We want a small remote-driven tracked robot base with flippers, for university groups and inspection teams who mount their own instruments on it. They lose months building a chassis before any experiment starts, so this should arrive complete, with forward video, lights, GPS and a wireless link. We'd build 40 a year. Parts and labour should stay under €7,000 each.

It has to carry 15 kg of instruments. Loaded, it must climb kerbs and stair risers of 180 mm and stairs as steep as 40 degrees, and run up 10 degree access ramps all day. The flippers have to lift the loaded nose. On the flat I want 3 km/h, and two hours of mixed driving per battery. It must pass an 800 mm door opening. With flippers folded it should be no longer than 750 mm, and with everything stowed no higher than 200 mm. Keep 30 mm clear under the belly, because it will end up sitting on stones. Two people have to lift it into a van, so 30 kg at most without instruments.

It works outdoors in rain, dust and mud, but it isn't a submarine. Students will drive it off kerbs and land on the flippers, and that shouldn't mean a strip-down. There must be a stop that a palm or a boot can hit, and the loaded robot has to stay put on the stairs when someone hits it. Batteries get swapped in the field without tools. After a swap it must be ready to drive at once, with no set-up moves next to somebody's instruments.

## Design

## What stairs and kerbs ask

I budget 22 kg, but the pieces add up to an estimated 25 kg, still to be weighed. Load cases therefore use 25 + 15 = 40 kg, or 392 N. I take its centre 190 mm behind the front axle, to be checked on scales.

- Stairs at 40°: 392 × sin 40° = 252 N of track pull, for a short time. A 10° ramp takes 68 N continuously.
- Risers of 180 mm at 40° put the step edges 180 / sin 40° = 280 mm apart. To rest on two edges at all times, the robot needs 560 mm of track on the stairs.
- A 180 mm kerb stands above any axle that fits under 200 mm, so the flippers must reach over it.

## Layout

| Choice | Taken | Alternative | Why it loses |
|---|---|---|---|
| Flippers | one front pair | front and rear pairs | about 6 kg more, plus a 1.45 kg gearmotor, passes 30 kg |
| Flipper drive | one motor, one cross shaft | a motor for each | split shaft and second gearmotor; kerbs and stairs are straight across |
| Track drive | belt to the front wheel | motor on the wheel's axis | the flipper shaft runs there |
| Track motors | across the hull | lengthwise | needs a right-angle gear; across, 2 × 154 mm fits in 344 mm |
| Hull | folded sheet on two machined plates | cast or moulded tub | an assumed €20,000 tool over 40 robots is €500 each |

The wheelbase is 464 mm, and the flippers pivot on the front axle with 227 mm to their tip axles. Laid flat, they lengthen the contact to 464 + 222 = 686 mm, enough for two step edges. The main tracks alone would sometimes rest on one. The centre of mass lies only 464 − 190 = 274 mm ahead of the rear axle, less than the 280 mm between edges, and on a slope its height moves the load further aft, so the tail can still drop between steps. Raised 40°, the underside of the tip track stands at 88 + 146 − 42 = 192 mm, above a 180 mm kerb. Folded, the flippers lie within the main tracks' length.

## Torque at each axis

| Axis | Needs | Motor gives | Reducer |
|---|---|---|---|
| Each track | 126 N × 0.0768 m = 9.7 N·m on stairs, 2.6 on ramps | 2.8 × 1.7 × 0.95 = 4.5 N·m rated, 11.8 at 12 A | 7.3 N·m at the gearbox, which bears 8 |
| Flipper pair | 35 N·m to lift the nose | 10 × 4 × 0.95 = 38 N·m rated, 76 at 8 A | 22.5 N·m at clutch slip; the gearbox bears 30 |

The nose figure is 392 × 274 / 691 × 0.227 m. Pressing the folded flippers down to lift a stuck tail needs 392 × 0.19 = 74 N·m against a peak of 76. That is too close to call on an assumed centre of mass, and has to be worked out again from the weighed robot.

## A track drive beside the flipper shaft

A 15 mm wide HTD 5M belt runs from 20 to 34 teeth. The motor sits 2.5 mm off centre in a round cartridge. Turning the cartridge tensions the belt to 200 N, and a slit drive plate clamps it. The pulley has its own shaft on two bearings 29.5 mm apart, so the gearbox carries no belt pull. At peak the outer bearing takes 460 × 54.5 / 29.5 = 850 N.

Each front wheel and its flipper's root wheel are four discs on one hub, so the flipper track needs no motor. Dogs on the discs mesh with lugs on the track, and the drive doesn't depend on friction.

## Landing on the flippers

The 4 to 1 gear runs between the linings of a bought torque limiter set to 90 N·m. That lies above the drive's 76 and below what the gearbox bears. A load above 90 / 0.227 = 396 N across the tips slips the clutch.

The shaft is 42CrMo4, 25 mm between its bearings and 20 mm outside them. The full weight on one outer wheel, 114 mm from the bearing, gives 45 N·m. Main track, set to 150 N in each run, and drive belt add up to (2 × 150 + 460) × 0.042 = 32 N·m at right angles, which makes about 55 N·m and 70 MPa; the flipper track's pull closes through its arm. Slip torque on one arm adds 57 MPa of shear there, and gives about 90,000 / (0.208 × 16³) = 106 MPa in the square that carries the arm. The arms sit on 16 mm squares with an interference fit, because play there would grow with every reversal.

An absolute sensor reads the shaft itself. The flipper angle is known at power-on and after a slip, so no set-up move is needed.

## Where instruments are fixed

The 2 mm lid is too thin to hold a thread for 15 kg. Four M5 threads in the cross members take the instruments instead, ahead of the hatch, 200 mm apart across the hull and 160 mm along it. Spacers under the lid pass the load on to the members, and these to the side plates.

On 40° stairs, 15 kg with its centre an assumed 150 mm above the lid puts 147 × cos 40° / 2 + 147 × sin 40° × 150 / 160 = 145 N on the lower row. Half of that, 72 mm from the side plate, bends the member with 5.2 N·m, which makes about 31 MPa beside the thread. A jolt of five times that still stays below the 240 MPa at which the metal yields. Fatigue at the thread, which is a notch, has yet to be worked out.

The threads are blind and the lid gasket rings each spacer, to keep rain out of the hull. Four screws close them until instruments come, whose own screws may reach 12 mm below the lid's top.

## Pieces at 40 a year

| Family | Material | Process | What it asks of the shape |
|---|---|---|---|
| Lid, floor, panels, hatch, tray, deck | 5052-H32, 1.5 to 3 mm | laser, bending where folded | constant thickness, straight folds |
| Side plates | 6061-T6, 12 mm | routed | 5 mm pocket corners, 2 mm floors left |
| Drive plates, arms, blocks | 6061-T6 | milled | few set-ups; bearing seats from one side |
| Wheel hubs, cartridges | 6061-T6 | turned, then milled | round outsides |
| Wheel discs, tip wheels, skids | acetal | routed or turned; disc rims hobbed | twelve identical discs |
| Flipper gear, pinion | 42CrMo4 | hobbed, teeth induction hardened | room for the hob to run out |
| Tracks | natural rubber on polyester cords | moulded | one tooth and cleat profile for both lengths |

Gearmotors, clutch, sensors, camera, lamps, drivers, router, battery, bearings, seals and drive belts are bought.

## Keeping water out, and wiring

Foam gaskets close the lid, hatch and window, with spacers setting their squeeze. Lip seals close the shafts, O-rings the cartridges, and sealant the fixed seams.

No cable crosses a wheel or flipper joint. Signal and power leads run at separate heights over the motors, and the camera leads hang from clips under the cross members. The stop button opens the motor relay and the brake supply together, so all three spring-applied brakes close. Each track brake holds 0.3 × 26 × 1.7 = 13 N·m against the 9.7 needed.

## Assembly and service

1. Clutch and gear on the flipper shaft, then the left side plate, flipper motor, cross members and right side plate.
2. Rear panel, nose, and the floor with its loaded deck.
3. Drive cartridges from outside, then the wheels and main tracks.
4. Flippers and their tracks, then lid, battery and hatch.

The battery lifts out by a strap once two wing screws are undone and its plug is pulled. A front wheel or its drive belt is slower, because the flipper must first be pulled off its square.

## Check against the brief

| Target | Verdict |
|---|---|
| 800 mm door | met: 700 mm wide |
| 750 mm folded | met: 640 mm |
| 200 mm stowed | met: 181 mm over the wing screws |
| 30 mm clearance | met: 38 mm under the screw heads; whether the 3 mm floor bears the loaded robot on a stone is to be tested |
| 30 kg | to be tested: 22 kg budgeted, about 25 estimated |
| 15 kg of instruments | to be tested: the motors are sized for it, the drive belts not yet; the cross members bear it at rest, with 31 MPa against 240, but fatigue at their threads and the lid's stiffness are open |
| 40° stairs, 180 mm risers and kerbs | missed in part: on the stairs the tail drops between steps; the motors give 307 N against 252, but rolling loss, grip and the drive belts' hold on their teeth are to be tested; how long the motors bear 9.7 N·m against 4.5 rated must be worked out, and so must the loaded climb over a kerb |
| 10° ramps all day | to be tested: 118 N rated against 68 leaves 50 N for rolling loss; the motors' heat in the closed hull needs a sum too |
| Lift the loaded nose | to be tested: 38 N·m rated against 35, with an assumed centre of mass |
| 3 km/h | met at 22.2 V: 220 / 1.7 rpm × 22.2 / 24 × 0.483 m gives 3.5; at 19.8 V the 3.1 is too near the limit, and is to be tested |
| Two hours | to be tested: 222 Wh allows 111 W on average |
| Rain, dust, mud | to be tested |
| Landing on flippers | to be tested, after a drop's load on shaft, square and arm is worked out: the sums above take the weight at rest |
| Stop for a palm or boot | met: 40 mm mushroom on the rear wall, clear of its collar |
| Hold on stairs after a stop | missed: the brakes hold 13 N·m against 9.7, but a closing brake can pull 490 N on a drive belt that goes slack at 2 × 200 = 400, so it may jump; grip is to be tested |
| Video, lights, GPS, wireless link | met: all four are built in |
| Tool-free battery swap | met, if the instruments leave the hatch free |
| Ready at once after a swap | no set-up move needed; the electronics' start-up time is to be tested |
| €7,000 | not costed; untooled hull, single flipper motor and bought units serve it, but parts and labour must be priced before release |

Weak spots that must change:

- At the current limit the drive belt pulls about 460 N, more than twice its 200 N setting, and on 40° stairs 358 N, so it may jump teeth and let the robot run down onto people. The setting must exceed half of what a closing brake can put on the belt, 0.3 × 26 / 0.0159 / 2 = 245 N plus a share for the gearbox's friction; whether belt, bearings and shafts bear that, and the gearbox its 7.8 N·m plus friction against a limit of 8, has to be worked out.
- The tail's drop between steps can tip the robot over backwards. The rear axle must move aft, into the 750 − 640 = 110 mm still free, and the instruments with their fixing points forward, until the line of weight on 40° stairs meets the track more than 280 mm ahead of that axle; lifting the nose then takes more than 35 N·m. The axle alone can't cure it: all 110 mm leave 574 − 280 − 190 = 104 mm, enough for a centre of mass 104 / tan 40° = 124 mm above the ground, and the lid already lies at 156. A longer hull, the loaded robot's balance and the flipper drive have to be worked out together.
- The clutch doesn't protect against a blow along the arm. Its load on tip axle, arm and shaft has to be worked out, and whichever yields made stronger.

Weak spots I accept:

- The flippers can't move separately.
- An arm and its steel hub are reamed together and must be replaced as a pair.

The model that follows has neither the new belt setting nor the new layout of hull, rear axle, fixing points and flipper drive yet, and I won't release it for building until all of these are in, the loaded robot's balance, a blow along the arm and the price are worked out, and whatever yields to that blow is made stronger.

design.py (build123d, millimetres) builds the pieces and their assembly, and ends with product, the parts list, where each made piece names the folder of its shop programs. Its other words: bodies: what moves as one, the first standing still; joins: how the copies of a body hold; joints: a tree, each at 0 in the pose drawn; stops: copies that meet at the end of a range; couples: gears, screws, belts and cables; cables: drawn only; order: each copy with the way it comes from, and how far; show: about six seconds of the product at work; carries: the load of its use; yearly: how many are made in a year; spec: the ratings, loads, sizes and flows of such a product; drives: what moves each axis; tools: tool points with their payload; tolerances: datums, sizes and fits that matter, by piece. Part 1 of 4:

FILE: design.py
"""Tracked robot base with one pair of front flippers. The nose points to -y; its left side is +x."""

import math

from build123d import *


LEFT, RIGHT = SIDES = (1, -1)
BOTH = (-1, 1)
UP = (Align.CENTER, Align.CENTER, Align.MIN)
DOWN = (Align.CENTER, Align.CENTER, Align.MAX)
PITCH = {3: 0.5, 4: 0.7, 5: 0.8, 6: 1, 20: 1.5, 40: 1.5}  # ISO metric threads; M20 and M40 are fine
CLEAR = {3: 3.4, 4: 4.5, 5: 5.5, 6: 6.6}  # ISO 273 clearance holes
SINK = 2.24  # ISO 10642 head, in diameters
CLINCH = {3: (4.2, 6.3, 1.5), 4: (5.4, 7.9, 2), 5: (6.4, 8.7, 2)}  # self-clinching nut: hole, body, height
STANDOFF_D = {3: 4.2, 4: 7.1}  # self-clinching standoff
RUN_OUT = 3  # pitches of core hole under a blind thread
EDGE = 0.5  # lead-in chamfer
EDGE_BREAK = 0.3  # on cut edges that a hand meets
SLIP = 0.04  # play of a sliding seat
TIGHT = 0.04  # interference of a press fit
RING_FIT, RING_FIT_ACETAL = 0.01, 0.1  # interference on a bearing's outer ring
END_PLAY = 0.3  # of a floating pair of bearings
KEYWAY = {3: (1.8, 1.4, 3), 4: (2.5, 1.8, 4), 6: (3.5, 2.8, 6), 8: (4, 3.3, 7)}  # DIN 6885: depth in shaft and hub, and the key's height, by its width
MOTOR_KEY, PULLEY_KEY, PINION_KEY, CLUTCH_KEY = (3, 16), (3, 20), (4, 16), (8, 36)  # width and length
WHEEL_KEY = (6, 36)  # under the standard's size, for its hub is a tube
AXLE_CLIP, HUB_CLIP = (19, 1.3, 1.2, 2.6, 4), (36, 1.85, 1.75, 4.2, 5.8)  # DIN 471, 20 and 38 mm: groove, its width, the ring's thickness, back and lug
WASHER = (5.3, 10, 1)  # M5, steel to ISO 7089 or nylon


def centres(r1, r2, length):
    """Distance between two wheels that a belt of this pitch length fits."""
    c = length / 2
    for _ in range(30):
        a = math.asin((r1 - r2) / c)
        c = (length - math.pi * (r1 + r2) - 2 * a * (r1 - r2)) / (2 * math.cos(a))
    return c


# Tracks: corded rubber, H pitch, a cleat on every third tooth; they are set to 150 N
AXLE_Z = 88
TRACK_PITCH = 12.7
TRACK_W = 60
TRACK_IN, TRACK_LAND, TRACK_BACK = 3.2, 0.9, 1.8  # tooth tips, lands and back, from the cords
CORD_W, CORD_D = 54, 0.8  # the cords are wound on a nylon facing, which closes the lands; rubber covers them outside
TRACK_TOOTH, TOOTH_FOOT = (6.4, 4.4), 0.7  # width at root and tip; height of the straight foot
CLEAT = (6.4, 3.6)  # width at root and tip
CLEAT_EVERY = 3
LUG_W, LUG_IN, LUG = 25, 9, (8, 4.4)  # lugs run between the two rims of a wheel: they guide the track, and the wheel drives it by them
MAIN_TEETH, FLIPPER_TEETH, WHEEL_LUGS, TIP_LUGS = 111, 63, 38, 15
WHEEL_PITCH_R, TIP_PITCH_R = (n * TRACK_PITCH / (2 * math.pi) for n in (WHEEL_LUGS, TIP_LUGS))
CLEAT_OUT = AXLE_Z - WHEEL_PITCH_R
WHEELBASE = centres(WHEEL_PITCH_R, WHEEL_PITCH_R, MAIN_TEETH * TRACK_PITCH)
FLIPPER_L = centres(WHEEL_PITCH_R, TIP_PITCH_R, FLIPPER_TEETH * TRACK_PITCH)
FLIPPER_ANGLE = 22
FLIPPER_LEAN = math.asin((WHEEL_PITCH_R - TIP_PITCH_R) / FLIPPER_L)
MAIN_CLEAT_START = -TRACK_PITCH / 4
WHEEL_TURN = 90 - math.degrees(MAIN_CLEAT_START / WHEEL_PITCH_R)  # a lug lies between two dogs
FLIPPER_CLEAT_START = WHEEL_PITCH_R * (math.radians(WHEEL_TURN - 90 + FLIPPER_ANGLE) - FLIPPER_LEAN)

# Wheels: pairs of spoked discs, pressed and keyed on a hub. The track rides on their serrated rims, and dogs inside the rims mesh with its lugs
MAIN_X, FLIPPER_X = 232, 304
DISC_T, DISC_GAP = 12, 26
DISC_X = [x + k * (DISC_GAP + DISC_T) / 2 - DISC_T / 2 for x in (MAIN_X, FLIPPER_X) for k in BOTH]  # inboard faces
RIM_MODULE, RIM_TEETH = 0.8, 182
RIM_IN_R, NAVE_R, SPOKE_W, SPOKE_PAIRS, WINDOW_R = 66, 30, 3.5, 8, 2.6
DOG, DOG_H = ((66.2, 5.4), (67.8, 5.4), (71.5, 3.2)), 3  # radii and widths; they stand lower than the boss, so the drive belt passes clear of them
BOSS_D, BOSS_H, DISC_RECESS = 59, 4, (52, 5)  # two bosses are the drive belt's flanges
HUB_D, HUB_BORE, HUB_FLANGE, DISC_FIT = 38, 28, (48, 5.5), 0.08
HUB_X = DISC_X[0] + DISC_RECESS[1] - HUB_FLANGE[1]
STACK_PLAY = 0.8  # between the last disc and the circlip's groove: it takes up the scatter of the seven pieces on a front hub
COLLAR_X = DISC_X[1] + DISC_T - DISC_RECESS[1]
WHEEL_CLIP_X, IDLER_CLIP_X = (DISC_X[k] + DISC_T - DISC_RECESS[1] + STACK_PLAY for k in (3, 1))
WHEEL_HUB_L, IDLER_HUB_L = DISC_X[3] + DISC_T + 1 - HUB_X, DISC_X[1] + DISC_T + 2 - HUB_X
SPACER_D, SPACER_L = 47, DISC_GAP - 2 * BOSS_H
COLLAR_D, COLLAR_L = 44, DISC_X[2] + DISC_RECESS[1] - COLLAR_X
WHEEL_BEARING = (20, 32, 7)  # 6804
RING_D = 23.5  # what bears on a wheel bearing's inner ring
WHEEL_PLAY = 0.5  # a front wheel's inner rings slide on the shaft, between seal sleeve and arm hub; nothing clamps them

# Hull
SHEET, BEND_R, SLOPE = 2, 2, 45
LID_Z, LID_FOLD_Y, LID_LIP, LID_END_Y = 156, -46, 28, 506
FRONT_HALF, REAR_HALF, STEP_Y, STEP_L = 198, 185.5, 119, 13
NOSE_Y, NOSE_HALF, NOSE_FOOT_Z = -63, 197, 54
NOSE_SHELF, NOSE_TOE = 17, 15  # flanges under the lid and on the floor's lip
FLOOR_Z, FLOOR_LIP = 39.5, 18
FLOOR_T, FLOOR_BEND_R = 3, 4  # it bears the laden robot on a stone
REAR_Y, REAR_FLANGE = 504, 28
GASKET_T, GASKET_GAP = 1.5, 1  # under pane, microphone and GPS receiver: free and fitted
LID_GASKET_T, LID_GAP, LID_STRIP = 3, 2, 7  # soft foam, 25 kPa at a quarter's squeeze: free, fitted, and its width between the screws
LID_SKIRT, LID_CORNER_Z = 22, 140  # the lid is folded down over the rear wall, and a screw there holds each corner
LID_STOP = (5.3, 9, LID_GAP)  # spacers lie in the gasket, and take the screws' force
SIDE_X, SIDE_T = 172, 12
SIDE_OUT = SIDE_X + SIDE_T
SIDE_TOP, SIDE_BOTTOM = LID_Z - SHEET - LID_GAP, FLOOR_Z + FLOOR_T
SEAM_X = SIDE_X + SIDE_T / 2  # the screws in the side plates' edges
SEAM_Y = (70, 225, 380)
SEAM_DEPTH = 12
REAR_SEAM = [(k * 69, 486) for k in BOTH]
LIP_X = (-SEAM_X, 0, SEAM_X)
LID_LIP_AT, FLOOR_LIP_AT = 14, 8.7  # screws, from the fold
NOSE_SCREW_Z = 84
REAR_SCREW_Z = (54, 124)
POCKET_FLOOR, POCKET_R, RIB_W = 2, 5, 4
POCKET_Z = (48, 146)
RIBBED_BAYS = ((86, 194), (262, 372))
PLAIN_POCKETS = ((-56, -40, 92, 127), (-36, 63, 126, 146), (-23, 15, 111, 134), (50, 63, 107, 134), (-23, 15, 48, 65), (50, 63, 48, 69), (198, 258, 124, 135),
                 (198, 218, 124, 146), (232, 258, 48, 59), (376, 400, 61, 119), (387, 442, 123, 146), (413, 442, 70, 106), (404, 430, 48, 66), (446, 481, 48, 146),
                 (470, 496, 72, 104))  # y and z, from and to
MEMBER, MEMBER_Y = 12, (83, 243)  # square cross members
MEMBER_Z = SIDE_TOP - MEMBER / 2
MOUNT_X, MOUNT_THREAD = 100, 8  # blind M5 threads in the cross members, for instruments
SHAFT_HOLE = 36

# Nose window, camera and lamps
WINDOW_END_R, WINDOW_ENDS, WINDOW_BROWS = 14, (43.5, 109), (24, 115.5)
WINDOW_SCREW = (69, 108)
PANE_W, PANE_Z, PANE_T, PANE_R, PANE_HOLE = 158, (90, 134), 3, 5, 8.5
PANE_STOP = (5.3, 8, PANE_T + GASKET_GAP)  # spacers keep the screws' force off the pane
CARRIER_Z, CARRIER_T = (91, 138), 10
CARRIER_RECESS, RECESS_DEPTH = (28.5, 60), 4
CAMERA_Z, LENS_HOLE = 117, 34
CAMERA_BODY, CAMERA_EARS, EAR_T = (40, 38, 26), (24, 99), 3
CAMERA_SOCKETS = ((-9, 6), (9, 6), (0, -8))  # network, supply and microphone
LAMP_AT, LAMP_BEZEL, LAMP_LENS = (43.5, 108), 30, 23
LAMP_THREAD, LAMP_L, BEZEL_T = 20, 20, 2
PORT_AT, PORT_D, PORT_SCREW_Z = (-15, 78), 17, 64
MIC_D, MIC_L, MIC_TAB = 23, 10, (9, 6)  # its tab's width and height
BADGE_SCREWS = ((16, 66), (134, 97), (165, 66))
BADGE_OUTLINE = ((8, 59), (171, 59), (171, 104), (126, 104), (112, 82), (8, 82))
PANE_Y = NOSE_Y + SHEET + GASKET_GAP
CARRIER_Y = PANE_Y + PANE_T

# Battery hatch and what stands on the lid
HATCH_Y, HATCH_SIZE, HATCH_R, HATCH_LIFT = 322, (244, 108), 4, 3.5
HATCH_Z = LID_Z + HATCH_LIFT
HATCH_STOP = (5.3, 10, HATCH_LIFT)  # spacers that the wing screws tighten on
HATCH_GASKET_T = 6  # free; soft closed-cell foam, 10 kPa at a quarter's squeeze
HATCH_STRIP, HATCH_BULGE = 6, 0.5  # the gasket's width along the long sides, and its room to bulge out to the hatch's edge
FOAM_T = 5
WING_X, HATCH_SCREW_DY, HATCH_END_X = 112, 36, 92
BUMPER_AT, BUMPER_D, BUMPER_H, BUMPER_SEAT = (87, 18.5), 16, 5, 4
TRAY_SCREW_DY = 59.5
OPENING, OPENING_R = (196, 88), 6
KEEPER_T, KEEPER_PLAY, KEEPER_WINDOW = 12, 1, (26, 56)  # the strap stands in the window
KEEPER_LIGHTS, KEEPER_LIGHT = (48, 32), (60, 13)  # place and size
PAD_SIZE, PAD_X = (48, 44), 40
TRAY_Z, TRAY_HALF, TRAY_L, CRADLE_W, CRADLE_T, CRADLE_PLAY = 89, 124, 134, 114, 20, 1
TRAY_WINDOW, TRAY_WINDOW_Z = (104, 38), 120  # in both walls
BATTERY, BATTERY_STEP = (180, 68, 51), (26, 34)  # its socket lies on a low end, and faces the hatch
BATTERY_R, BATTERY_PLUG, PLUG_NOSE = 3, (21, 11, 16), (19, 9, 9)  # XT90
STRAP_W, STRAP_T, STRAP_LOOP = 20, 1, (56, 34, 14.5)  # the loop that the battery is lifted by: its width at foot and top, and the room under it
BATTERY_Z = (TRAY_Z + HATCH_Z - KEEPER_T - BATTERY[2]) / 2  # between two squeezed pads
GPS_AT, GPS_D, GPS_H, GPS_LEAD_Z = (139, 456), 61, 19.5, 14
GPS_FOOT, GPS_LEAD = 48, 3  # it stands on its foot, inside a ring of foam
BUSH_AT, BUSH_D, BUSH_H, BUSH_HOLE = (94, 456), 22, 7, 12
BUSH_BORE = 2.5  # the lead stretches it by a fifth: it seals and grips

# Track drive: gearmotor, pulley shaft and a 20 to 34 HTD 5M belt to the front wheel
BELT_PITCH, BELT_W, BELT_TEETH = 5, 15, 120
BELT_BACK, BELT_LAND = 1.17, 0.57
BELT_TOOTH = ((0.58, 1.94), (1.07, 1.61), (1.44, 0.97), (1.7, 0))
MOTOR_TEETH, WHEEL_TEETH = 20, 34
MOTOR_PULLEY_R, DRIVE_PULLEY_R = (n * BELT_PITCH / (2 * math.pi) for n in (MOTOR_TEETH, WHEEL_TEETH))
GROOVE_W, GROOVE_DEPTH, GROOVE_TIP_R = 3.2, 2.2, 0.45  # HTD 5M
PULLEY_BORE, PULLEY_HUB, PULLEY_FLANGE = 10, (23, 8), (36, 1.5)  # its one flange is inboard, so the belt slides on from outside
PULLEY_L = PULLEY_FLANGE[1] + SPACER_L + PULLEY_HUB[1]
PULLEY_X = MAIN_X - SPACER_L / 2 - PULLEY_FLANGE[1]
BELT_CENTRES = centres(DRIVE_PULLEY_R, MOTOR_PULLEY_R, BELT_TEETH * BELT_PITCH)
TRACK_MOTOR = dict(d=42, gear=48, shaft=10, out=22, key=MOTOR_KEY, key_at=12, boss=28, boss_h=2.5, pcd=35, screw=4, deep=9)
MOTOR_TAIL = {"supply": (41.4, 67), "brake": (42, 25), "encoder": (38, 14)}  # motor, brake and encoder behind each gearbox: diameter and length
MOTOR_SOCKET, MOTOR_SOCKET_R = (10, 8), 17  # each has a sunk socket
PLATE_T, PLATE_HALF, PLATE_Y, PLATE_CORNER = 20, 36, (-56, 269), 12
PLATE_OUT = SIDE_OUT + PLATE_T
PLATE_SCREWS = [(y, k * dz) for y, dz in ((-32, 22), (24, 27), (204, 28)) for k in BOTH]
PLATE_DOWELS, DOWEL = ((80, 0), (200, 0)), (5, 16)
PLATE_POCKETS = ((-53, -26, 30), (31, 74, 66), (86, 138, 66), (142, 194, 66))  # y from and to, and height
HEAD_BORE = (9.5, 5.5)  # counterbore of an M5 cap screw

# Motor and pulley shaft sit off centre in a cartridge: turning it sets the belt to 200 N, and the slit drive plate clamps it
CARTRIDGE_Y, CARTRIDGE_D, THROW = 232, 53, 2.5
CARTRIDGE_END, CARTRIDGE_HOLE = 50, 50.2  # the end with the O-ring is thinner, and passes the slit untouched
O_RING_LEAD = (2, 30)  # length and angle of the side plate's lead-in
SLIT_W, CLAMP_Y = 2, 263.5
CARTRIDGE_RIM, CARTRIDGE_NOSE = (58, 7), (27, 8)  # diameter and length
RIM_OUT = PLATE_OUT + CARTRIDGE_RIM[1]
SPANNER_HOLES = (6, 4, 4)  # number, diameter, depth
O_RING, O_RING_GROOVE = (47, 2), 2.65
JOURNAL_BEARING, PULLEY_BEARING, PULLEY_SEAL = (17, 26, 5), (12, 24, 6), (12, 22, 7)  # 6803, 6901 and DIN 3760
JOURNAL_X, PULLEY_BEARING_X, PULLEY_SEAL_X = SIDE_X + 3, PLATE_OUT, RIM_OUT + CARTRIDGE_NOSE[1] - PULLEY_SEAL[2]
CARTRIDGE_RELIEF, CARTRIDGE_WEB = 24.2, 19  # bores between the seats, which leave each a shoulder
JOURNAL_COLLAR, PULLEY_SHOULDER, COUPLING_DEPTH = (19.5, 22), 15, 20
PULLEY_KEY_X, PULLEY_SCREW_X = PULLEY_X + PULLEY_L - PULLEY_KEY[1] / 2 - 1, PULLEY_X + PULLEY_L - PULLEY_HUB[1] / 2
MOTOR_WASHER = (4.5, 7, 1)

# Rear axle and its tensioner
BLOCK_Y, BLOCK_HALF, BLOCK_T, BLOCK_CORNER = (-38, 46), 34, 14, 6
BLOCK_BOLT = 26  # each way from the axle: a straight key reaches the bolts between the wheel's spokes
BLOCK_LIGHTS, BLOCK_LIGHT_HALF = ((-31, -19), (19, 40)), 17
BLOCK_OUT = SIDE_OUT + BLOCK_T
SLACKEN, TAKE_UP = 12, 4  # travel forward, to lift the track's lugs over a rim, and aft
AXLE_HEAD, AXLE_SEAT, AXLE_TIP = (29, 2.5), 25, 4
LUG_SIZE, LUG_SCREW_DZ, JACK_L = (14, 42), 13, 35
LUG_Y = WHEELBASE + BLOCK_Y[0] - SLACKEN - LUG_SIZE[0] / 2

# Flipper shaft and its 17 to 68 spur stage, whose teeth are induction hardened
SHAFT_D, SHAFT_MID_D, SQUARE, SQUARE_R, SQUARE_FIT = 20, 25, 16, 2, 0.03
SHAFT_BEARING, SHAFT_SEAL = (20, 42, 12), (25, 40, 5)  # 6004 and DIN 3760
SHAFT_BEARING_X, SHAFT_SEAT_DEPTH = SIDE_OUT + END_PLAY, SHAFT_BEARING[2] + 2 * END_PLAY
SHAFT_SEAT_D = SHAFT_BEARING[1] + 0.02  # the outer rings slide, and float between side plate and drive plate
SLEEVE_LEAD = (22.5, 3)  # the taper that the seal goes on over, to DIN 3760
GEAR_MODULE, GEAR_TEETH, PINION_TEETH, BACKLASH = 1.25, 68, 17, 0.08
GEAR_X, GEAR_W, GEAR_WEB, GEAR_DISH_D, GEAR_DISH_R = 150, 18, 6, 74, 0.8
GEAR_DISH = (GEAR_W - GEAR_WEB) / 2
PINION_Y = GEAR_MODULE * (GEAR_TEETH + PINION_TEETH) / 2
PINION_BEARING, PINION_RELIEF = (12, 28, 8), (23, 9)  # 6001
FLIPPER_MOTOR = dict(d=52, gear=84, shaft=12, out=30, key=PINION_KEY, key_at=19, boss=32, boss_h=3, pcd=43, screw=5, deep=10)
PILLAR_L, BRACKET_T, BRACKET_R = 60, 8, 8
PILLARS = [(dy, k * dz) for dy, dz in ((-10, 32), (24, 24)) for k in BOTH]
BRACKET_X = SIDE_X - PILLAR_L - BRACKET_T
PINION_HUB, PINION_NECK, PINION_DEPTH, PINION_SCREW = (22, 27), 17, 22, 10
PINION_X = BRACKET_X + BRACKET_T + 1
END_SCREW_DEPTH = 18

# The gear's web runs between the linings of a torque limiter. It slips above the drive's peak, and below what gearbox and brake bear
CLUTCH_TORQUE = 90  # N m: two faces, 28 mm from the axis, friction 0.3, and 5.4 kN from the spring
CLUTCH_D, CLUTCH_SEAT, CLUTCH_THREAD, CLUTCH_L = 68, 44, 40, 40
CLUTCH_FLANGE, LINING_T, CLUTCH_PLATE_T, CLUTCH_GROOVE = 5, 3, 4, (6, 2)  # the pressure plate's tab and the nut's screw stand in the groove
CLUTCH_SPRING, CLUTCH_NUT = (66, 2.5, 3.4), (56, 8)  # the disc spring's diameter, thickness and fitted height; it is 4.3 high when free
CLUTCH_X = GEAR_X + GEAR_DISH + GEAR_WEB + LINING_T + CLUTCH_FLANGE - CLUTCH_L
CLUTCH_SCREW_AT = 4

# An absolute sensor on the right side plate reads a magnet ring on the shaft itself, so a slip of the clutch loses nothing
SENSOR_D, SENSOR_T, SENSOR_EAR, SENSOR_EAR_W, SENSOR_THREAD = 48, 10, 29, 9, 8
MAGNET, MAGNET_AT, MAGNET_SCREW_AT, MAGNET_GAP = (36, 16), 3, 12, 1

# Flipper arm: u runs from the shaft to the tip
CHEEK_X, CHEEK_T = 266, 10  # the tension screws lie beside the track, where a straight key reaches them
ARM_X, ARM_HUB_R, ARM_WINDOWS = 332, 27, ((55, 46, 18), (126, 40, 16))
ARM_SPIGOT, ARM_FLANGE_T, ARM_CIRCLE, ARM_DOWEL = 28, 4, 40, (5, 12)  # a steel hub is screwed and dowelled to the arm, and drawn tight onto the square
ARM_OUT = ARM_X + CHEEK_T + ARM_FLANGE_T
SHAFT_END, SQUARE_X = ARM_OUT - EDGE, HUB_X + WHEEL_HUB_L + WHEEL_PLAY  # the end screw clamps the arm hub alone, against the square's shoulder
CHEEK_OUTLINE = ((150, 16), (201, 13.5), (214, 17), (243, 17))
CHEEK_NOSE_R, CHEEK_R = 12, 5
CHEEK_SCREWS = [(u, k * 10) for u in (156, 171) for k in BOTH]
ARM_SCREWS = CHEEK_SCREWS + [(96, k * 9) for k in BOTH]
SLOT_U, SLOT_L = 224, 29  # the tip slackens by 10, to lift the lugs over its rim, and takes up 4
BLOCK_X, BLOCK_H = CHEEK_X + CHEEK_T, 30
BLOCK_OUTLINE = ((148, BLOCK_X), (187, BLOCK_X), (187, ARM_X), (80, ARM_X), (80, 324))
BLOCK_WINDOW, BLOCK_WINDOW_R = ((104, 320), (146, 320), (146, 290)), 5
BLOCK_POCKET_U, BLOCK_POCKET = 166.5, (33, 22, 26)  # from below
BLOCK_THREAD = 12
SKID_U, SKID_GAP, SKID_R = (96, 188), 1.5, 3
SKID_WINDOW, SKID_WEB = (104, 132), 7
SKID_SCREWS, SKID_GRIP, SKID_HEAD = (163.5, 180), 10, 8
TIP_BEARING, TIP_W, TIP_GROOVE_D, TIP_BORE, TIP_COLLAR = (15, 24, 5), 48, 40, 21, 17.5  # 6802
TIP_D = 2 * (TIP_PITCH_R - TRACK_IN)
CAP = (28, 4)

# Electrics
DECK_Z, DECK_T = FLOOR_Z + 10, 1.5
DECK_TOP = DECK_Z + DECK_T
DECK_HALF, DECK_Y, DECK_R = 167, (96, 466), 8
DECK_POSTS = [(k * 152, y) for y in (106, 454) for k in BOTH] + [(k * 50, 272) for k in BOTH]
DECK_WINDOWS = [(0, 226, 300, 52), (-135, 322, 40, 84), (135, 386, 44, 48), (0, 430, 68, 22),
                *[(s * x, y, wide, long) for s in SIDES for x, y, wide, long in ((62, 341, 66, 114), (28, 150, 40, 56))]]
BOARD_AT, BOARD_SIZE, BOARD_T, BOARD_R, BOARD_HOLES, BOARD_POST = (0, 150), (120, 80), 1.6, 3, (55, 35, 21), 8
BOARD_Z = DECK_Z + BOARD_POST
PLUGS = {"router": (-40, 32), "right encoder": (-24, 32), "inertial": (-8, 32), "gps": (8, 32), "left encoder": (24, 32), "stop": (40, 32),
         "supply": (50, 4), "relay": (50, 18), "flipper driver": (-40, -32), "flipper encoder": (-24, -32), "right lamp": (-8, -32),
         "left lamp": (8, -32), "angle": (24, -32), "track driver": (40, -32), "right brake": (-52, 22), "left brake": (-52, 10), "flipper brake": (-52, -20)}
DRIVER, DRIVER_X, DRIVER_HOLES = (80, 65, 21), 118, [(35, -27), (-35, 12)]
TERMINALS, SIGNAL_SOCKET, DRIVER_EDGE = (70, 12, 14), (18, 9, 12), 6  # on a driver: motor 1, battery and motor 2; its signal lead
PLUG_DEPTH = 3  # sockets of camera, lamps and battery
FOOT_T, FOOT_L, SOCKET_SUNK = 3, 12, 2  # the units' fixing ears and sockets
UNITS = {"Router": ((-135, 322), (60, 100, 26)), "Converter": ((135, 310), (50, 70, 22)), "Inertial unit": ((0, 310), (36, 36, 14)),
         "Fuse holder": ((-110, 430), (56, 24, 24)), "Distribution block": ((0, 430), (84, 36, 22)), "Relay": ((92, 430), (32, 32, 34))}
CLIP, CLIP_HOLE = (12, 10, 1.5), 6.5
CLIPS = [(s * x, y) for x, y in zip((32, 150), MEMBER_Y) for s in SIDES]  # under the cross members
PANEL_Z = 112
PANEL_PARTS = {"Aerial": (-156, 127, 6.5), "Main switch": (-118, PANEL_Z, 12.2), "Charge socket": (-50, PANEL_Z, 16.2),
               "Stop button": (40, 102, 22.3)}  # x, z, hole; all end short of the tracks' rear
GUARD, GUARD_WALL = (60, 7), 2  # a low yellow collar round the stop button's bezel
STOP_HEAD, STOP_BEZEL, STOP_TRAVEL = (40, 12), 8, 5  # the mushroom stands clear of the collar even when it is latched, for a palm or a boot
AERIAL_D, AERIAL_BASE, AERIAL_LUG, AERIAL_OUT, AERIAL_L = 11, 7, 2, 14, 150  # the whip is stowed along the rear wall; raised, it stands 120 above the lid
AERIAL_PIN, AERIAL_SWING = 4, 90


# ---------------------------------------------------------------- shared outlines and features

def tangent(points, k):
    return (Vector(*points[k + 1]) - Vector(*points[k])).normalized()


def moved_in(points, by):
    """A folded line moved to its left."""
    normals = [tangent(points, k).rotate(Axis.Z, 90) for k in range(len(points) - 1)]
    mitres = [(a + b) / (1 + a.dot(b)) for a, b in zip(normals[:1] + normals, normals + normals[-1:])]
    return [(x + by * m.X, y + by * m.Y) for (x, y), m in zip(points, mitres)]


def along(point, length, angle):
    return point[0] + length * math.cos(math.radians(angle)), point[1] + length * math.sin(math.radians(angle))


# Outer faces of the folded sheets, as (y, z), with the metal on the left
LID_FOLD = [(LID_END_Y, LID_Z - LID_SKIRT), (LID_END_Y, LID_Z), (LID_FOLD_Y, LID_Z), along((LID_FOLD_Y, LID_Z), LID_LIP, 180 + SLOPE)]
NOSE_BROW_Z = LID_Z + NOSE_Y - LID_FOLD_Y - SHEET * math.sqrt(2)
NOSE_SHELF_Y = NOSE_Y + SIDE_TOP - NOSE_BROW_Z
NOSE_FOLD = [(NOSE_SHELF_Y + NOSE_SHELF, SIDE_TOP), (NOSE_SHELF_Y, SIDE_TOP), (NOSE_Y, NOSE_BROW_Z), (NOSE_Y, NOSE_FOOT_Z),
             along((NOSE_Y, NOSE_FOOT_Z), NOSE_TOE, -SLOPE)]
FLOOR_FOLD_Y = NOSE_Y + NOSE_FOOT_Z - FLOOR_Z - FLOOR_T * math.sqrt(2)
FLOOR_FOLD = [along((FLOOR_FOLD_Y, FLOOR_Z), FLOOR_LIP, 180 - SLOPE), (FLOOR_FOLD_Y, FLOOR_Z), (REAR_Y, FLOOR_Z)]
REAR_FOLD = [(REAR_Y - REAR_FLANGE, SIDE_BOTTOM), (REAR_Y, SIDE_BOTTOM), (REAR_Y, SIDE_TOP), (REAR_Y - REAR_FLANGE, SIDE_TOP)]
TRAY_FOLD = [(k * x, z) for k, way in ((-1, 1), (1, -1)) for x, z in  # as (x, z)
             ((TRAY_HALF, LID_Z - 2 * SHEET), (OPENING[0] / 2 + SHEET, LID_Z - 2 * SHEET), (OPENING[0] / 2 + SHEET, TRAY_Z - SHEET))[::way]]


def facing(origin, normal):
    """A place whose z axis is the normal."""
    return Location(Plane(origin=origin, x_dir=(0, 1, 0) if abs(normal[0]) > 0.9 else (1, 0, 0), z_dir=normal))


def lid_lip(x, depth=0):
    return facing((x, *along(along(LID_FOLD[2], LID_LIP_AT, 180 + SLOPE), depth, -SLOPE)), (0, -1, 1))


def floor_lip(x, depth=0):
    return facing((x, *along(along(FLOOR_FOLD[1], FLOOR_LIP_AT, 180 - SLOPE), depth, SLOPE)), (0, -1, -1))


def nose(x, z, y=NOSE_Y):
    return facing((x, y, z), (0, -1, 0))


def rear(x, z, y=REAR_Y):
    return facing((x, y, z), (0, 1, 0))


def on_panel(name, out=0):
    return rear(*PANEL_PARTS[name][:2], REAR_Y + out)


def below(x, y, z):
    return facing((x, y, z), (0, 0, -1))


def ring_of(diameter, count, start=45):
    return [along((0, 0), diameter / 2, start + k * 360 / count) for k in range(count)]


def sheet_section(fold, thick=SHEET, bend=BEND_R):
    """The section of a folded sheet."""
    with BuildSketch(mode=Mode.PRIVATE) as section:
        outer, inner = fold, moved_in(fold, thick)
        with BuildLine():
            Polyline(*outer, *inner[::-1], close=True)
        make_face()
        for k in range(1, len(fold) - 1):
            left = tangent(fold, k - 1).cross(tangent(fold, k)).Z > 0
            for line, radius in ((outer, bend + thick * left), (inner, bend + thick * (not left))):
                fillet(section.vertices().sort_by_distance((*line[k], 0))[0], radius)
    return section.sketch


def cut_edges(sheet, thick=SHEET):
    """Where the cut faces of a sheet that is folded about X meet its two sides."""
    bend_lines = sheet.faces().filter_by(GeomType.CYLINDER).filter_by(lambda f: abs(f.axis_of_rotation.direction.X) > 0.9).edges().filter_by(Axis.X)
    return [edge for edge in sheet.edges() if edge not in bend_lines and abs(edge.length - thick) > 1e-4]


def rounded(points, radius):
    """A polygon with all its corners rounded."""
    with BuildSketch(mode=Mode.PRIVATE) as shape:
        turn = sum(a[0] * b[1] - a[1] * b[0] for a, b in zip(points, [*points[1:], points[0]]))
        Polygon(*(points if turn > 0 else points[::-1]), align=None)
        fillet(shape.vertices(), radius)
    return shape.sketch


def stepped(start, *steps, bore=False, edge=EDGE):
    """(radius, z) along turned diameters, each given as (diameter, end), with their open edges chamfered."""
    sign, points = -1 if bore else 1, []
    for k, (d, end) in enumerate(steps):
        for z, beside, way in ((steps[k - 1][1] if k else start, k - 1, 1), (end, k + 1, -1)):
            c = min(edge, sign * (d - steps[beside][0]) / 5) if 0 <= beside < len(steps) else edge
            points += [(d / 2 - sign * c, z), (d / 2, z + way * c)][::way] if c > 0 else [(d / 2, z)]
    return points


def half_section(outside, bore=None):
    """The section that a turned piece is revolved from."""
    bore = bore or [(0, outside[0][1]), (0, outside[-1][1])]
    return Plane.XZ * Face(Wire.make_polygon(outside + bore[::-1]))


def drilled(d, depth):
    """What a drill takes out below a face at z = 0."""
    with BuildPart(mode=Mode.PRIVATE) as hole:
        Cylinder(d / 2, depth, align=DOWN)
    return hole.part


def tapped(d, depth):
    """A blind thread below a face at z = 0, with its core hole."""
    with BuildPart(mode=Mode.PRIVATE) as hole:
        Cylinder(d / 2, depth, align=DOWN)
        Cylinder((d - PITCH[d]) / 2, depth + RUN_OUT * PITCH[d], align=DOWN)
    return hole.part


def seat(d, depth):
    """A bore below a face at z = 0, with its lead-in."""
    with BuildPart(mode=Mode.PRIVATE) as hole:
        Cylinder(d / 2, depth, align=DOWN)
        Cone(d / 2, d / 2 + EDGE, EDGE, align=DOWN)
    return hole.part


def cut(tool, places):
    with Locations(*places):
        add(tool, mode=Mode.SUBTRACT)


def on_key(d, key, z):
    """The floor of a keyway on the +X side of a shaft."""
    return Pos(0, 0, z) * Location(Plane.YZ.offset(d / 2 - KEYWAY[key[0]][0]))


def key_top(d, key):
    return d / 2 - KEYWAY[key[0]][0] + KEYWAY[key[0]][2]


def keyway(key):
    """What the cutter takes out of a shaft."""
    with BuildPart(mode=Mode.PRIVATE) as slot:
        with BuildSketch():
            SlotOverall(key[1], key[0], 90)
        extrude(amount=KEYWAY[key[0]][2])
    return slot.part


def hub_keyway(d, key, length):
    """What the broach takes out of a bore, on its +X side and from z = 0."""
    with BuildPart(mode=Mode.PRIVATE) as slot:
        Box(d / 2 + KEYWAY[key[0]][1], key[0], length, align=(Align.MIN, Align.CENTER, Align.MIN))
    return slot.part


def clip_groove(clip):
    """What the grooving tool takes out of a shaft, from z = 0."""
    with BuildPart(mode=Mode.PRIVATE) as groove:
        Cylinder(clip[0], clip[1], align=UP)
        Hole(clip[0] / 2)
    return groove.part


def radial(r, z=0):
    """A set screw's place on the +X side of a hub."""
    return facing((r, 0, z), (1, 0, 0))


def gear_outline(module, teeth, backlash=0):
    """Involute teeth of 20 degrees, the first on +x."""
    pitch, pressure = module * teeth / 2, math.radians(20)
    base, root, tip = pitch * math.cos(pressure), pitch - 1.25 * module, pitch + module
    involute = lambda a: math.tan(a) - a
    half = lambda r: math.degrees((math.pi * module / 2 - backlash) / (2 * pitch) + involute(pressure) - involute(math.acos(min(base / r, 1))))
    foot = max(base, root)
    edges = []
    for k in range(teeth):
        at = lambda r, way, k=k: along((0, 0), r, k * 360 / teeth + way * half(r))
        radii = (foot, (foot + tip) / 2, tip)
        for way in BOTH:
            edges.append(Edge.make_three_point_arc(*(at(r, way) for r in radii)) if teeth < 100 else Edge.make_line(at(foot, way), at(tip, way)))
            edges += [Edge.make_line(at(root, way), at(foot, way))] if foot > root else []
        edges.append(Edge.make_three_point_arc(at(tip, -1), at(tip, 0), at(tip, 1)))
        edges.append(Edge.make_three_point_arc(at(root, 1), at(root, 0, k + 0.5), at(root, -1, k + 1)))
    face = Face(Wire(edges))
    return face if face.normal_at().Z > 0 else -face


def on_loop(r1, r2, c, s):
    """The place s along a belt's cords, clockwise from the top of the first wheel; its y points outward."""
    a = math.asin((r1 - r2) / c)
    run, wrap = c * math.cos(a), r2 * (math.pi - 2 * a)
    s %= 2 * run + wrap + r1 * (math.pi + 2 * a)
    if s < run:
        x, r, turn, ahead = 0, r1, a, s
    elif s < 2 * run + wrap:
        x, r, turn, ahead = c, r2, a + min(s - run, wrap) / r2, max(s - run - wrap, 0)
    else:
        x, r, turn, ahead = 0, r1, math.pi - a + (s - 2 * run - wrap) / r1, 0
    return Pos(x, 0) * Rot(0, 0, -math.degrees(turn)) * Pos(ahead, r)


def loop(r1, r2, c):
    """What a taut band round two wheels encloses."""
    a = math.asin((r1 - r2) / c)
    top1, top2 = (r1 * math.sin(a), r1 * math.cos(a)), (c + r2 * math.sin(a), r2 * math.cos(a))
    with BuildSketch(mode=Mode.PRIVATE) as shape:
        with BuildLine():
            ThreePointArc(top1, (-r1, 0), (top1[0], -top1[1]))
            Line((top1[0], -top1[1]), (top2[0], -top2[1]))
            ThreePointArc((top2[0], -top2[1]), (c + r2, 0), top2)
            Line(top2, top1)
        make_face()
    return shape.sketch


# ---------------------------------------------------------------- hull

def cover_outline(end):
    """Lid and floor seen from above: wider at the front, over the drive plates."""
    half = [(FRONT_HALF, 2 * NOSE_Y), (FRONT_HALF, STEP_Y), (REAR_HALF, STEP_Y + STEP_L), (REAR_HALF, end)]
    return rounded(half + [(-x, y) for x, y in half[::-1]], BEND_R)


SEAM = [(s * SEAM_X, y) for y in SEAM_Y for s in SIDES]
MOUNTS = [(s * MOUNT_X, y) for y in MEMBER_Y for s in SIDES]
TRAY_SCREWS = [(s * WING_X, HATCH_Y + k * TRAY_SCREW_DY) for k in BOTH for s in SIDES]
WING_SCREWS = [(s * WING_X, HATCH_Y) for s in SIDES]
KEEPER_SCREWS = [p for k in BOTH for p in ((0, k * HATCH_SCREW_DY), (k * HATCH_END_X, 0))]
BUMPERS = [(BUMPER_AT[0], k * BUMPER_AT[1]) for k in BOTH]
LID_CORNERS = [(s * SEAM_X, LID_CORNER_Z) for s in SIDES]


def make_lid():
    with BuildPart() as lid:
        extrude(Plane.YZ * sheet_section(LID_FOLD), amount=FRONT_HALF + 1, both=True)
        extrude(cover_outline(LID_END_Y + 2 * BEND_R), amount=2 * LID_Z, mode=Mode.INTERSECT)
        with BuildSketch(Plane.XY.offset(LID_Z)):
            with Locations((0, HATCH_Y)):
                RectangleRounded(*OPENING, OPENING_R)  # the battery goes in here
        extrude(amount=-SHEET, mode=Mode.SUBTRACT)
        chamfer(cut_edges(lid), EDGE_BREAK)
        with BuildSketch(Plane.XY.offset(LID_Z)):
            with Locations(*SEAM, *REAR_SEAM, *MOUNTS, *TRAY_SCREWS, *WING_SCREWS):
                Circle(CLEAR[5] / 2)
            with Locations(GPS_AT):
                Circle(CLEAR[3] / 2)
            with Locations(BUSH_AT):
                Circle(BUSH_HOLE / 2)
        extrude(amount=-SHEET, mode=Mode.SUBTRACT)
        cut(drilled(CLEAR[5], SHEET), [lid_lip(x) for x in LIP_X] + [rear(*p, LID_END_Y) for p in LID_CORNERS])
    return lid.part


def make_floor():
    with BuildPart() as floor:
        extrude(Plane.YZ * sheet_section(FLOOR_FOLD, FLOOR_T, FLOOR_BEND_R), amount=FRONT_HALF + 1, both=True)
        extrude(cover_outline(REAR_Y), amount=LID_Z, mode=Mode.INTERSECT)
        chamfer(cut_edges(floor, FLOOR_T), EDGE_BREAK)
        with BuildSketch(Plane.XY.offset(FLOOR_Z)):
            with Locations(*SEAM, *REAR_SEAM):
                Circle(CLEAR[5] / 2)
            with Locations(*DECK_POSTS):
                Circle(STANDOFF_D[4] / 2)
        extrude(amount=FLOOR_T, mode=Mode.SUBTRACT)
        cut(drilled(CLEAR[4], FLOOR_T), [floor_lip(x) for x in LIP_X])
    return floor.part


def window_outline():
    """Round at both lamps, rising over the camera."""
    with BuildSketch(mode=Mode.PRIVATE) as window:
        corners = [(WINDOW_ENDS[0], WINDOW_ENDS[1]), WINDOW_BROWS, (-WINDOW_BROWS[0], WINDOW_BROWS[1]), (-WINDOW_ENDS[0], WINDOW_ENDS[1])]
        Polygon(*corners, align=None)
        offset(amount=WINDOW_END_R)
    return window.sketch


WINDOW_SCREWS = [(s * WINDOW_SCREW[0], WINDOW_SCREW[1]) for s in SIDES]
NOSE_SCREWS = [(s * SEAM_X, NOSE_SCREW_Z) for s in SIDES]
REAR_SCREWS = [(s * SEAM_X, z) for s in SIDES for z in REAR_SCREW_Z]


def make_nose_panel():
    with BuildPart() as panel:
        extrude(Plane.YZ * sheet_section(NOSE_FOLD), amount=NOSE_HALF, both=True)
        with BuildSketch(Plane(nose(0, 0))):
            add(window_outline())
            with Locations(PORT_AT):
                Circle(PORT_D / 2)
        extrude(amount=-SHEET, mode=Mode.SUBTRACT)
        chamfer(cut_edges(panel), EDGE_BREAK)
        with BuildSketch(Plane(nose(0, 0))):
            with Locations(*WINDOW_SCREWS, *NOSE_SCREWS):
                Circle(CLEAR[5] / 2)
            with Locations((PORT_AT[0], PORT_SCREW_Z), *BADGE_SCREWS):
                Circle(CLEAR[3] / 2)
        extrude(amount=-SHEET, mode=Mode.SUBTRACT)
        for lip, depth, screw in ((lid_lip, SHEET, 5), (floor_lip, FLOOR_T, 4)):
            cut(drilled(CLEAR[screw], SHEET), [lip(s * SEAM_X, depth) for s in SIDES])
            cut(drilled(CLINCH[screw][0], SHEET), [lip(0, depth)])
    return panel.part


def make_rear_panel():
    with BuildPart() as panel:
        extrude(Plane.YZ * sheet_section(REAR_FOLD), amount=SIDE_OUT, both=True)
        cut(drilled(CLEAR[5], SHEET), [rear(x, z) for x, z in REAR_SCREWS + LID_CORNERS])
        for x, z, hole in PANEL_PARTS.values():
            cut(drilled(hole, SHEET), [rear(x, z)])
        cut(drilled(CLINCH[5][0], SIDE_TOP), [Pos(x, y, SIDE_TOP) for x, y in REAR_SEAM])
    return panel.part


def side_outline():
    """A side plate as (y, z): it fills the nose and rear panels, and is let in for their flanges; sealant fills the ramps beside these."""
    shelf, brow_top, brow, foot, toe = moved_in(NOSE_FOLD, SHEET)
    low_end, low, high, high_end = moved_in(REAR_FOLD, SHEET)
    ramp = 3 * SHEET
    points = [brow_top, brow, foot, (foot[0] + foot[1] - SIDE_BOTTOM, SIDE_BOTTOM),
              (low_end[0] - ramp, SIDE_BOTTOM), (low_end[0] - 1, low[1]), low, high, (high_end[0] - 1, high[1]), (high_end[0] - ramp, SIDE_TOP),
              (shelf[0] + ramp, SIDE_TOP), (shelf[0] + 1, shelf[1])]
    return rounded(points, BEND_R + EDGE)


def side_pockets():
    """Lightening pockets between crossed ribs."""
    with BuildSketch(mode=Mode.PRIVATE) as pockets:
        high = POCKET_Z[1] - POCKET_Z[0]
        for y0, y1 in RIBBED_BAYS:
            with Locations(((y0 + y1) / 2, sum(POCKET_Z) / 2)):
                Rectangle(y1 - y0, high)
                for k in BOTH:
                    Rectangle(math.hypot(y1 - y0, high) + RIB_W, RIB_W, k * math.degrees(math.atan2(high, y1 - y0)), mode=Mode.SUBTRACT)
        for y0, y1, z0, z1 in PLAIN_POCKETS:
            with Locations((y0, z0)):
                Rectangle(y1 - y0, z1 - z0, align=Align.MIN)
        fillet(pockets.vertices(), POCKET_R)
    return pockets.sketch


def about(y, points):
    return [(y + dy, AXLE_Z + dz) for dy, dz in points]


AXLE_SCREWS = [(j * BLOCK_BOLT, k * BLOCK_BOLT) for j in BOTH for k in BOTH]
AXLE_SLOTS = [(dy + (SLACKEN - TAKE_UP) / 2, dz) for dy, dz in AXLE_SCREWS]
LUG_SCREWS = [(0, k * LUG_SCREW_DZ) for k in BOTH]
MEMBER_SCREWS = [(y, MEMBER_Z) for y in MEMBER_Y]
SENSOR_SCREWS = [(k * SENSOR_EAR, 0) for k in BOTH]
SIDE_THREADS = about(PINION_Y, PILLARS) + about(WHEELBASE, AXLE_SCREWS) + about(LUG_Y, LUG_SCREWS)
SIDE_EDGE_HOLES = [  # place on a plate that stands at x = 0, thread
    *[(Pos(0, y, SIDE_TOP), 5) for y in SEAM_Y], *[(below(0, y, SIDE_BOTTOM), 5) for y in SEAM_Y],
    (lid_lip(0, 2 * SHEET), 5), (floor_lip(0, FLOOR_T + SHEET), 4), (nose(0, NOSE_SCREW_Z, NOSE_Y + SHEET), 5),
    *[(rear(0, z, REAR_Y - SHEET), 5) for z in (*REAR_SCREW_Z, LID_CORNER_Z)]]


def make_right_side_plate():
    inside = Plane.YZ.offset(SIDE_T / 2)
    on = lambda points: [Location(inside) * Pos(*p) for p in points]
    with BuildPart() as plate:
        extrude(inside * side_outline(), amount=-SIDE_T)
        extrude(inside * side_pockets(), amount=POCKET_FLOOR - SIDE_T, mode=Mode.SUBTRACT)
        cut(seat(SHAFT_HOLE, SIDE_T), on([(0, AXLE_Z)]))
        cut(drilled(CARTRIDGE_HOLE, SIDE_T), on([(CARTRIDGE_Y, AXLE_Z)]))
        with Locations(facing((-SIDE_T / 2, CARTRIDGE_Y, AXLE_Z), (-1, 0, 0))):
            flare = O_RING_LEAD[0] * math.tan(math.radians(O_RING_LEAD[1]))
            Cone(CARTRIDGE_HOLE / 2, CARTRIDGE_HOLE / 2 + flare, O_RING_LEAD[0], align=DOWN, mode=Mode.SUBTRACT)
        cut(seat(PINION_BEARING[1] - RING_FIT, PINION_BEARING[2]), on([(PINION_Y, AXLE_Z)]))  # on both sides, for the option of a second flipper motor
        cut(drilled(*PINION_RELIEF), on([(PINION_Y, AXLE_Z)]))
        cut(drilled(CLEAR[5], SIDE_T), on(about(0, PLATE_SCREWS) + MEMBER_SCREWS))
        cut(drilled(*HEAD_BORE), on(about(0, PLATE_SCREWS)))
        cut(drilled(DOWEL[0] + 0.02, SIDE_T), on(about(0, PLATE_DOWELS)))
        cut(drilled(5, SIDE_T), on(SIDE_THREADS))
        cut(tapped(4, SENSOR_THREAD), on(about(0, SENSOR_SCREWS)))  # blind, and in both plates: the sensor may go on either side
        for place, thread in SIDE_EDGE_HOLES:
            cut(tapped(thread, SEAM_DEPTH), [place])
    return plate.part


def make_left_side_plate():
    with BuildPart() as plate:
        mirror(make_right_side_plate(), about=Plane.YZ)
    return plate.part


MEMBER_ENDS = [facing((s * SIDE_X, 0, 0), (s, 0, 0)) for s in SIDES]


def make_cross_member():
    with BuildPart() as member:
        Box(2 * SIDE_X, MEMBER, MEMBER)
        cut(tapped(5, SEAM_DEPTH), MEMBER_ENDS)
        cut(tapped(5, MOUNT_THREAD), [Pos(s * MOUNT_X, 0, MEMBER / 2) for s in SIDES])
    return member.part

def make_lid_gasket():
    """Narrow strips, which the lid squeezes by a quarter even midway between its screws; they widen round each spacer."""
    front, back = NOSE_SHELF_Y + BEND_R, REAR_SEAM[0][1] + LID_STRIP
    edges = [NOSE_FOLD[0][0], *[y + k * LID_STRIP / 2 for y in MEMBER_Y for k in BOTH], back - 2 * LID_STRIP]
    with BuildPart() as gasket:
        with BuildSketch():
            with Locations((0, (front + back) / 2)):
                RectangleRounded(2 * SIDE_OUT, back - front, BEND_R)
            for y0, y1 in zip(edges[::2], edges[1::2]):
                with Locations((0, (y0 + y1) / 2)):
                    RectangleRounded(2 * (SIDE_OUT - LID_STRIP), y1 - y0, BEND_R, mode=Mode.SUBTRACT)
            with Locations(*SEAM):
                RectangleRounded(SIDE_T, LID_STOP[1] + LID_STRIP, BEND_R)
            with Locations(*MOUNTS):
                RectangleRounded(LID_STOP[1] + LID_STRIP, MEMBER, BEND_R)
            with Locations(*SEAM, *REAR_SEAM, *MOUNTS):
                Circle(LID_STOP[1] / 2, mode=Mode.SUBTRACT)
        extrude(amount=LID_GASKET_T)
    return gasket.part


# ---------------------------------------------------------------- nose: drawn as (x, z), with +Z to the front

def pane_outline():
    with BuildSketch(mode=Mode.PRIVATE) as outline:
        with Locations((0, sum(PANE_Z) / 2)):
            RectangleRounded(PANE_W, PANE_Z[1] - PANE_Z[0], PANE_R)
        with Locations(*WINDOW_SCREWS):
            Circle(PANE_HOLE / 2, mode=Mode.SUBTRACT)
    return outline.sketch


def make_window_pane():
    with BuildPart() as pane:
        extrude(pane_outline(), amount=PANE_T)
    return pane.part


def make_window_gasket():
    with BuildPart() as gasket:
        extrude(pane_outline(), amount=GASKET_T)
        extrude(window_outline(), amount=GASKET_T, mode=Mode.SUBTRACT)
    return gasket.part


LAMPS = [(s * LAMP_AT[0], LAMP_AT[1]) for s in SIDES]
CAMERA_SCREWS = [(s * CAMERA_EARS[0], CAMERA_EARS[1]) for s in SIDES]
CAMERA_THREAD = 6


def make_camera_carrier():
    with BuildPart() as carrier:
        with BuildSketch():
            with Locations((0, sum(CARRIER_Z) / 2)):
                RectangleRounded(PANE_W, CARRIER_Z[1] - CARRIER_Z[0], PANE_R)
            with Locations(*WINDOW_SCREWS):
                Circle(5 / 2, mode=Mode.SUBTRACT)
            with Locations(*LAMPS):
                Circle(LAMP_THREAD / 2, mode=Mode.SUBTRACT)
        extrude(amount=-CARRIER_T)
        cut(seat(LENS_HOLE, CARRIER_T), [Pos(0, CAMERA_Z)])
        with Locations(*[(s * sum(CARRIER_RECESS) / 2, LAMP_AT[1]) for s in SIDES]):
            Box(CARRIER_RECESS[1] - CARRIER_RECESS[0], PANE_W, RECESS_DEPTH, align=DOWN, mode=Mode.SUBTRACT)  # for the lamps' bezels
        cut(tapped(3, CAMERA_THREAD), [below(x, z, -CARRIER_T) for x, z in CAMERA_SCREWS])
    return carrier.part


def make_badge_backing():
    with BuildPart() as backing:
        with BuildSketch():
            add(rounded(BADGE_OUTLINE, PANE_R))
            with Locations(*BADGE_SCREWS):
                Circle(CLEAR[3] / 2, mode=Mode.SUBTRACT)
        extrude(amount=PANE_T)
    return backing.part


def make_camera():
    wide, high, deep = CAMERA_BODY
    ears = [(x, z - CAMERA_Z) for x, z in CAMERA_SCREWS]
    with BuildPart() as camera:
        with BuildSketch():
            RectangleRounded(wide, high, 4)
        extrude(amount=-deep)
        with BuildSketch():
            with Locations((0, ears[0][1])):
                SlotCenterToCenter(2 * CAMERA_EARS[0], 9)
        extrude(amount=-EAR_T)
        cut(drilled(CLEAR[3], EAR_T), [Pos(*p) for p in ears])
        Cylinder(LENS_HOLE / 2 - 0.2, CARRIER_T - 1, align=UP)  # lens barrel
        for radius, depth in ((14.5, 1), (11, 2.5), (7.5, 4)):
            cut(drilled(2 * radius, depth), [Pos(0, 0, CARRIER_T - 1)])
        with Locations((0, 0, CARRIER_T - 9)):
            Sphere(6, arc_size1=0, align=UP)
        with Locations(*[(*p, -deep) for p in CAMERA_SOCKETS]):
            Box(11, 8, PLUG_DEPTH, align=UP, mode=Mode.SUBTRACT)
    return camera.part


def make_headlight():
    with BuildPart() as lamp:
        Cylinder(LAMP_BEZEL / 2, BEZEL_T, align=UP)
        chamfer(lamp.edges().group_by(Axis.Z)[-1], EDGE)
        Cylinder(LAMP_THREAD / 2, LAMP_L, align=DOWN)
        with Locations((0, 0, -LAMP_L)):
            Box(7, 5, PLUG_DEPTH, align=UP, mode=Mode.SUBTRACT)  # socket
    return lamp.part


def make_headlight_reflector():
    with BuildPart() as reflector:
        Cylinder(LAMP_LENS / 2, 0.6, align=UP)
        with Locations((0, 0, 0.6)):
            with Locations((0, 0), *ring_of(14.4, 6, 0)):
                Cone(3.3, 1.4, 1, align=UP)  # seven LEDs
    return reflector.part


def make_microphone():
    drop, (wide, high) = PORT_SCREW_Z - PORT_AT[1], MIC_TAB
    with BuildPart() as microphone:
        with BuildSketch():
            SlotCenterPoint((0, drop / 2), (0, drop), wide)
        extrude(amount=-high)
        Cylinder(MIC_D / 2, MIC_L, align=DOWN)
        cut(drilled(MIC_D + EDGE, GASKET_GAP), [Pos(0, 0)])  # the tab stands on the panel, and leaves the gasket this room
        with Locations((0, 0, -GASKET_GAP)):
            Cylinder(PORT_D / 2 - 0.2, GASKET_GAP + SHEET - 0.5, align=UP)  # sound membrane
        cut(drilled(3, high), [Pos(0, drop)])
    return microphone.part


def foam_ring(outside, bore):
    with BuildPart() as ring:
        with BuildSketch():
            Circle(outside / 2)
            Circle(bore / 2, mode=Mode.SUBTRACT)
        extrude(amount=GASKET_T)
    return ring.part


def make_microphone_gasket():
    return foam_ring(MIC_D, PORT_D)


# ---------------------------------------------------------------- battery bay and lid fittings

def make_hatch():
    with BuildPart() as hatch:
        with BuildSketch():
            RectangleRounded(*HATCH_SIZE, HATCH_R)
            with Locations(*[(s * WING_X, 0) for s in SIDES], *KEEPER_SCREWS, *BUMPERS):
                Circle(CLEAR[5] / 2, mode=Mode.SUBTRACT)
        extrude(amount=SHEET)
    return hatch.part


def make_hatch_gasket():
    """Its long sides are narrow, so the hatch squeezes them by a quarter even midway between the wing screws."""
    length, width = (v - 2 * HATCH_BULGE for v in HATCH_SIZE)
    with BuildPart() as gasket:
        with BuildSketch():
            RectangleRounded(length, width, HATCH_R - HATCH_BULGE)
            RectangleRounded(OPENING[0], width - 2 * HATCH_STRIP, OPENING_R, mode=Mode.SUBTRACT)
            with Locations(*[(s * WING_X, 0) for s in SIDES]):
                Circle(HATCH_STOP[1] / 2, mode=Mode.SUBTRACT)
        extrude(amount=HATCH_GASKET_T)
    return gasket.part


def make_battery_keeper():  # centres the hatch in its opening and holds the battery down
    with BuildPart() as keeper:
        with BuildSketch():
            RectangleRounded(*(v - KEEPER_PLAY for v in OPENING), OPENING_R)
            RectangleRounded(*KEEPER_WINDOW, BEND_R, mode=Mode.SUBTRACT)
            with GridLocations(*(2 * v for v in KEEPER_LIGHTS), 2, 2):
                SlotOverall(*KEEPER_LIGHT, mode=Mode.SUBTRACT)
            with Locations(*KEEPER_SCREWS, *BUMPERS):
                Circle(5 / 2, mode=Mode.SUBTRACT)
        extrude(amount=KEEPER_T)
    return keeper.part


def make_battery_pad():
    with BuildPart() as pad:
        with BuildSketch():
            RectangleRounded(*PAD_SIZE, OPENING_R)
        extrude(amount=FOAM_T)
    return pad.part


def make_battery_cradle():
    with BuildPart() as cradle:
        with BuildSketch():
            RectangleRounded(OPENING[0] - 2 * BEND_R, CRADLE_W, OPENING_R)
            RectangleRounded(*(v + CRADLE_PLAY for v in BATTERY[:2]), BEND_R, mode=Mode.SUBTRACT)
            RectangleRounded(KEEPER_WINDOW[0], BATTERY[1] + 2 * STRAP_T + 3 * CRADLE_PLAY, 1, mode=Mode.SUBTRACT)  # for the strap
        extrude(amount=CRADLE_T)
    return cradle.part


def make_battery_tray():
    with BuildPart() as tray:
        extrude(Plane.XZ * sheet_section(TRAY_FOLD), amount=TRAY_L / 2, both=True)
        with BuildSketch(Plane.YZ):
            with Locations((0, TRAY_WINDOW_Z)):
                RectangleRounded(*TRAY_WINDOW, OPENING_R)
        extrude(amount=TRAY_HALF, both=True, mode=Mode.SUBTRACT)
        cut(drilled(CLINCH[5][0], SHEET), [Pos(x, y - HATCH_Y, LID_Z - SHEET) for x, y in TRAY_SCREWS + WING_SCREWS])
    return tray.part


BATTERY_SOCKET = ((BATTERY_STEP[0] - BATTERY[0]) / 2, 0, BATTERY[2] - BATTERY_STEP[1])


def make_battery():
    with BuildPart() as battery:
        Box(*BATTERY, align=UP)
        fillet(battery.edges(), BATTERY_R)
        with Locations(BATTERY_SOCKET):
            Box(BATTERY_STEP[0], BATTERY[1], BATTERY_STEP[1], align=UP, mode=Mode.SUBTRACT)
            Box(*PLUG_NOSE, align=DOWN, mode=Mode.SUBTRACT)  # keyed socket
    return battery.part


def make_battery_plug():
    with BuildPart() as plug:
        Box(*BATTERY_PLUG, align=UP)
        fillet(plug.edges().filter_by(Axis.Z), 2)
        Box(PLUG_NOSE[0], PLUG_NOSE[1] + TIGHT, PLUG_NOSE[2], align=DOWN)
    return plug.part


def make_battery_strap():
    half = [(BATTERY[1] / 2, 0), (BATTERY[1] / 2, BATTERY[2]), (STRAP_LOOP[0] / 2, BATTERY[2]), (STRAP_LOOP[1] / 2, BATTERY[2] + STRAP_LOOP[2])]
    inside = rounded(half + [(-y, z) for y, z in half[::-1]], BATTERY_R)
    with BuildPart() as strap:
        with BuildSketch(Plane.YZ):
            add(inside)
            offset(amount=STRAP_T)
            add(inside, mode=Mode.SUBTRACT)
        extrude(amount=STRAP_W / 2, both=True)
    return strap.part


def make_wing_screw():
    with BuildPart() as screw:
        Cylinder(5.5, 5.5, align=UP)
        fillet(screw.edges().group_by(Axis.Z)[-1], 1.5)
        with BuildSketch(Plane.XZ):
            Polygon((-4, 4), (4, 4), (10, 11), (0, 14), (-10, 11), align=None)
            with Locations((-6.5, 13), (6.5, 13)):
                Circle(5)
        extrude(amount=0.8, both=True)
        Cylinder(5 / 2, 16, align=DOWN)
    return screw.part


def make_bumper():
    with BuildPart() as bumper:
        Cylinder(BUMPER_D / 2, BUMPER_H, align=UP)
        fillet(bumper.edges().group_by(Axis.Z)[-1], 1)
        with Locations((0, 0, BUMPER_H)):
            CounterBoreHole(CLEAR[5] / 2, 5.5, BUMPER_H - BUMPER_SEAT)
    return bumper.part


def make_gps_receiver():
    r = GPS_D / 2
    with BuildPart() as puck:
        with BuildSketch(Plane.XZ):
            with BuildLine():
                Polyline((0, GPS_H), (0, 0), (GPS_FOOT / 2, 0), (GPS_FOOT / 2, GASKET_GAP), (r - 1, GASKET_GAP), (r - 0.3, 2), (r, 8.6),
                         (r - 0.5, 9), (r, 9.4), (r, 14.5))
                TangentArc((r, 14.5), (r - 2.2, 17), tangent=(0, 1))
                TangentArc((0, GPS_H), (r - 2.2, 17), tangent=(1, 0))
            make_face()
        revolve(axis=Axis.Z)
        with Locations(facing((2 - r, 0, GPS_LEAD_Z), (-1, 0, 0))):
            Cone(3.2, 2.6, 4, align=UP)  # strain relief
        cut(drilled(3, 5), [below(0, 0, 0)])
    return puck.part


def make_gps_gasket():
    return foam_ring(GPS_D, GPS_FOOT + 2 * EDGE)
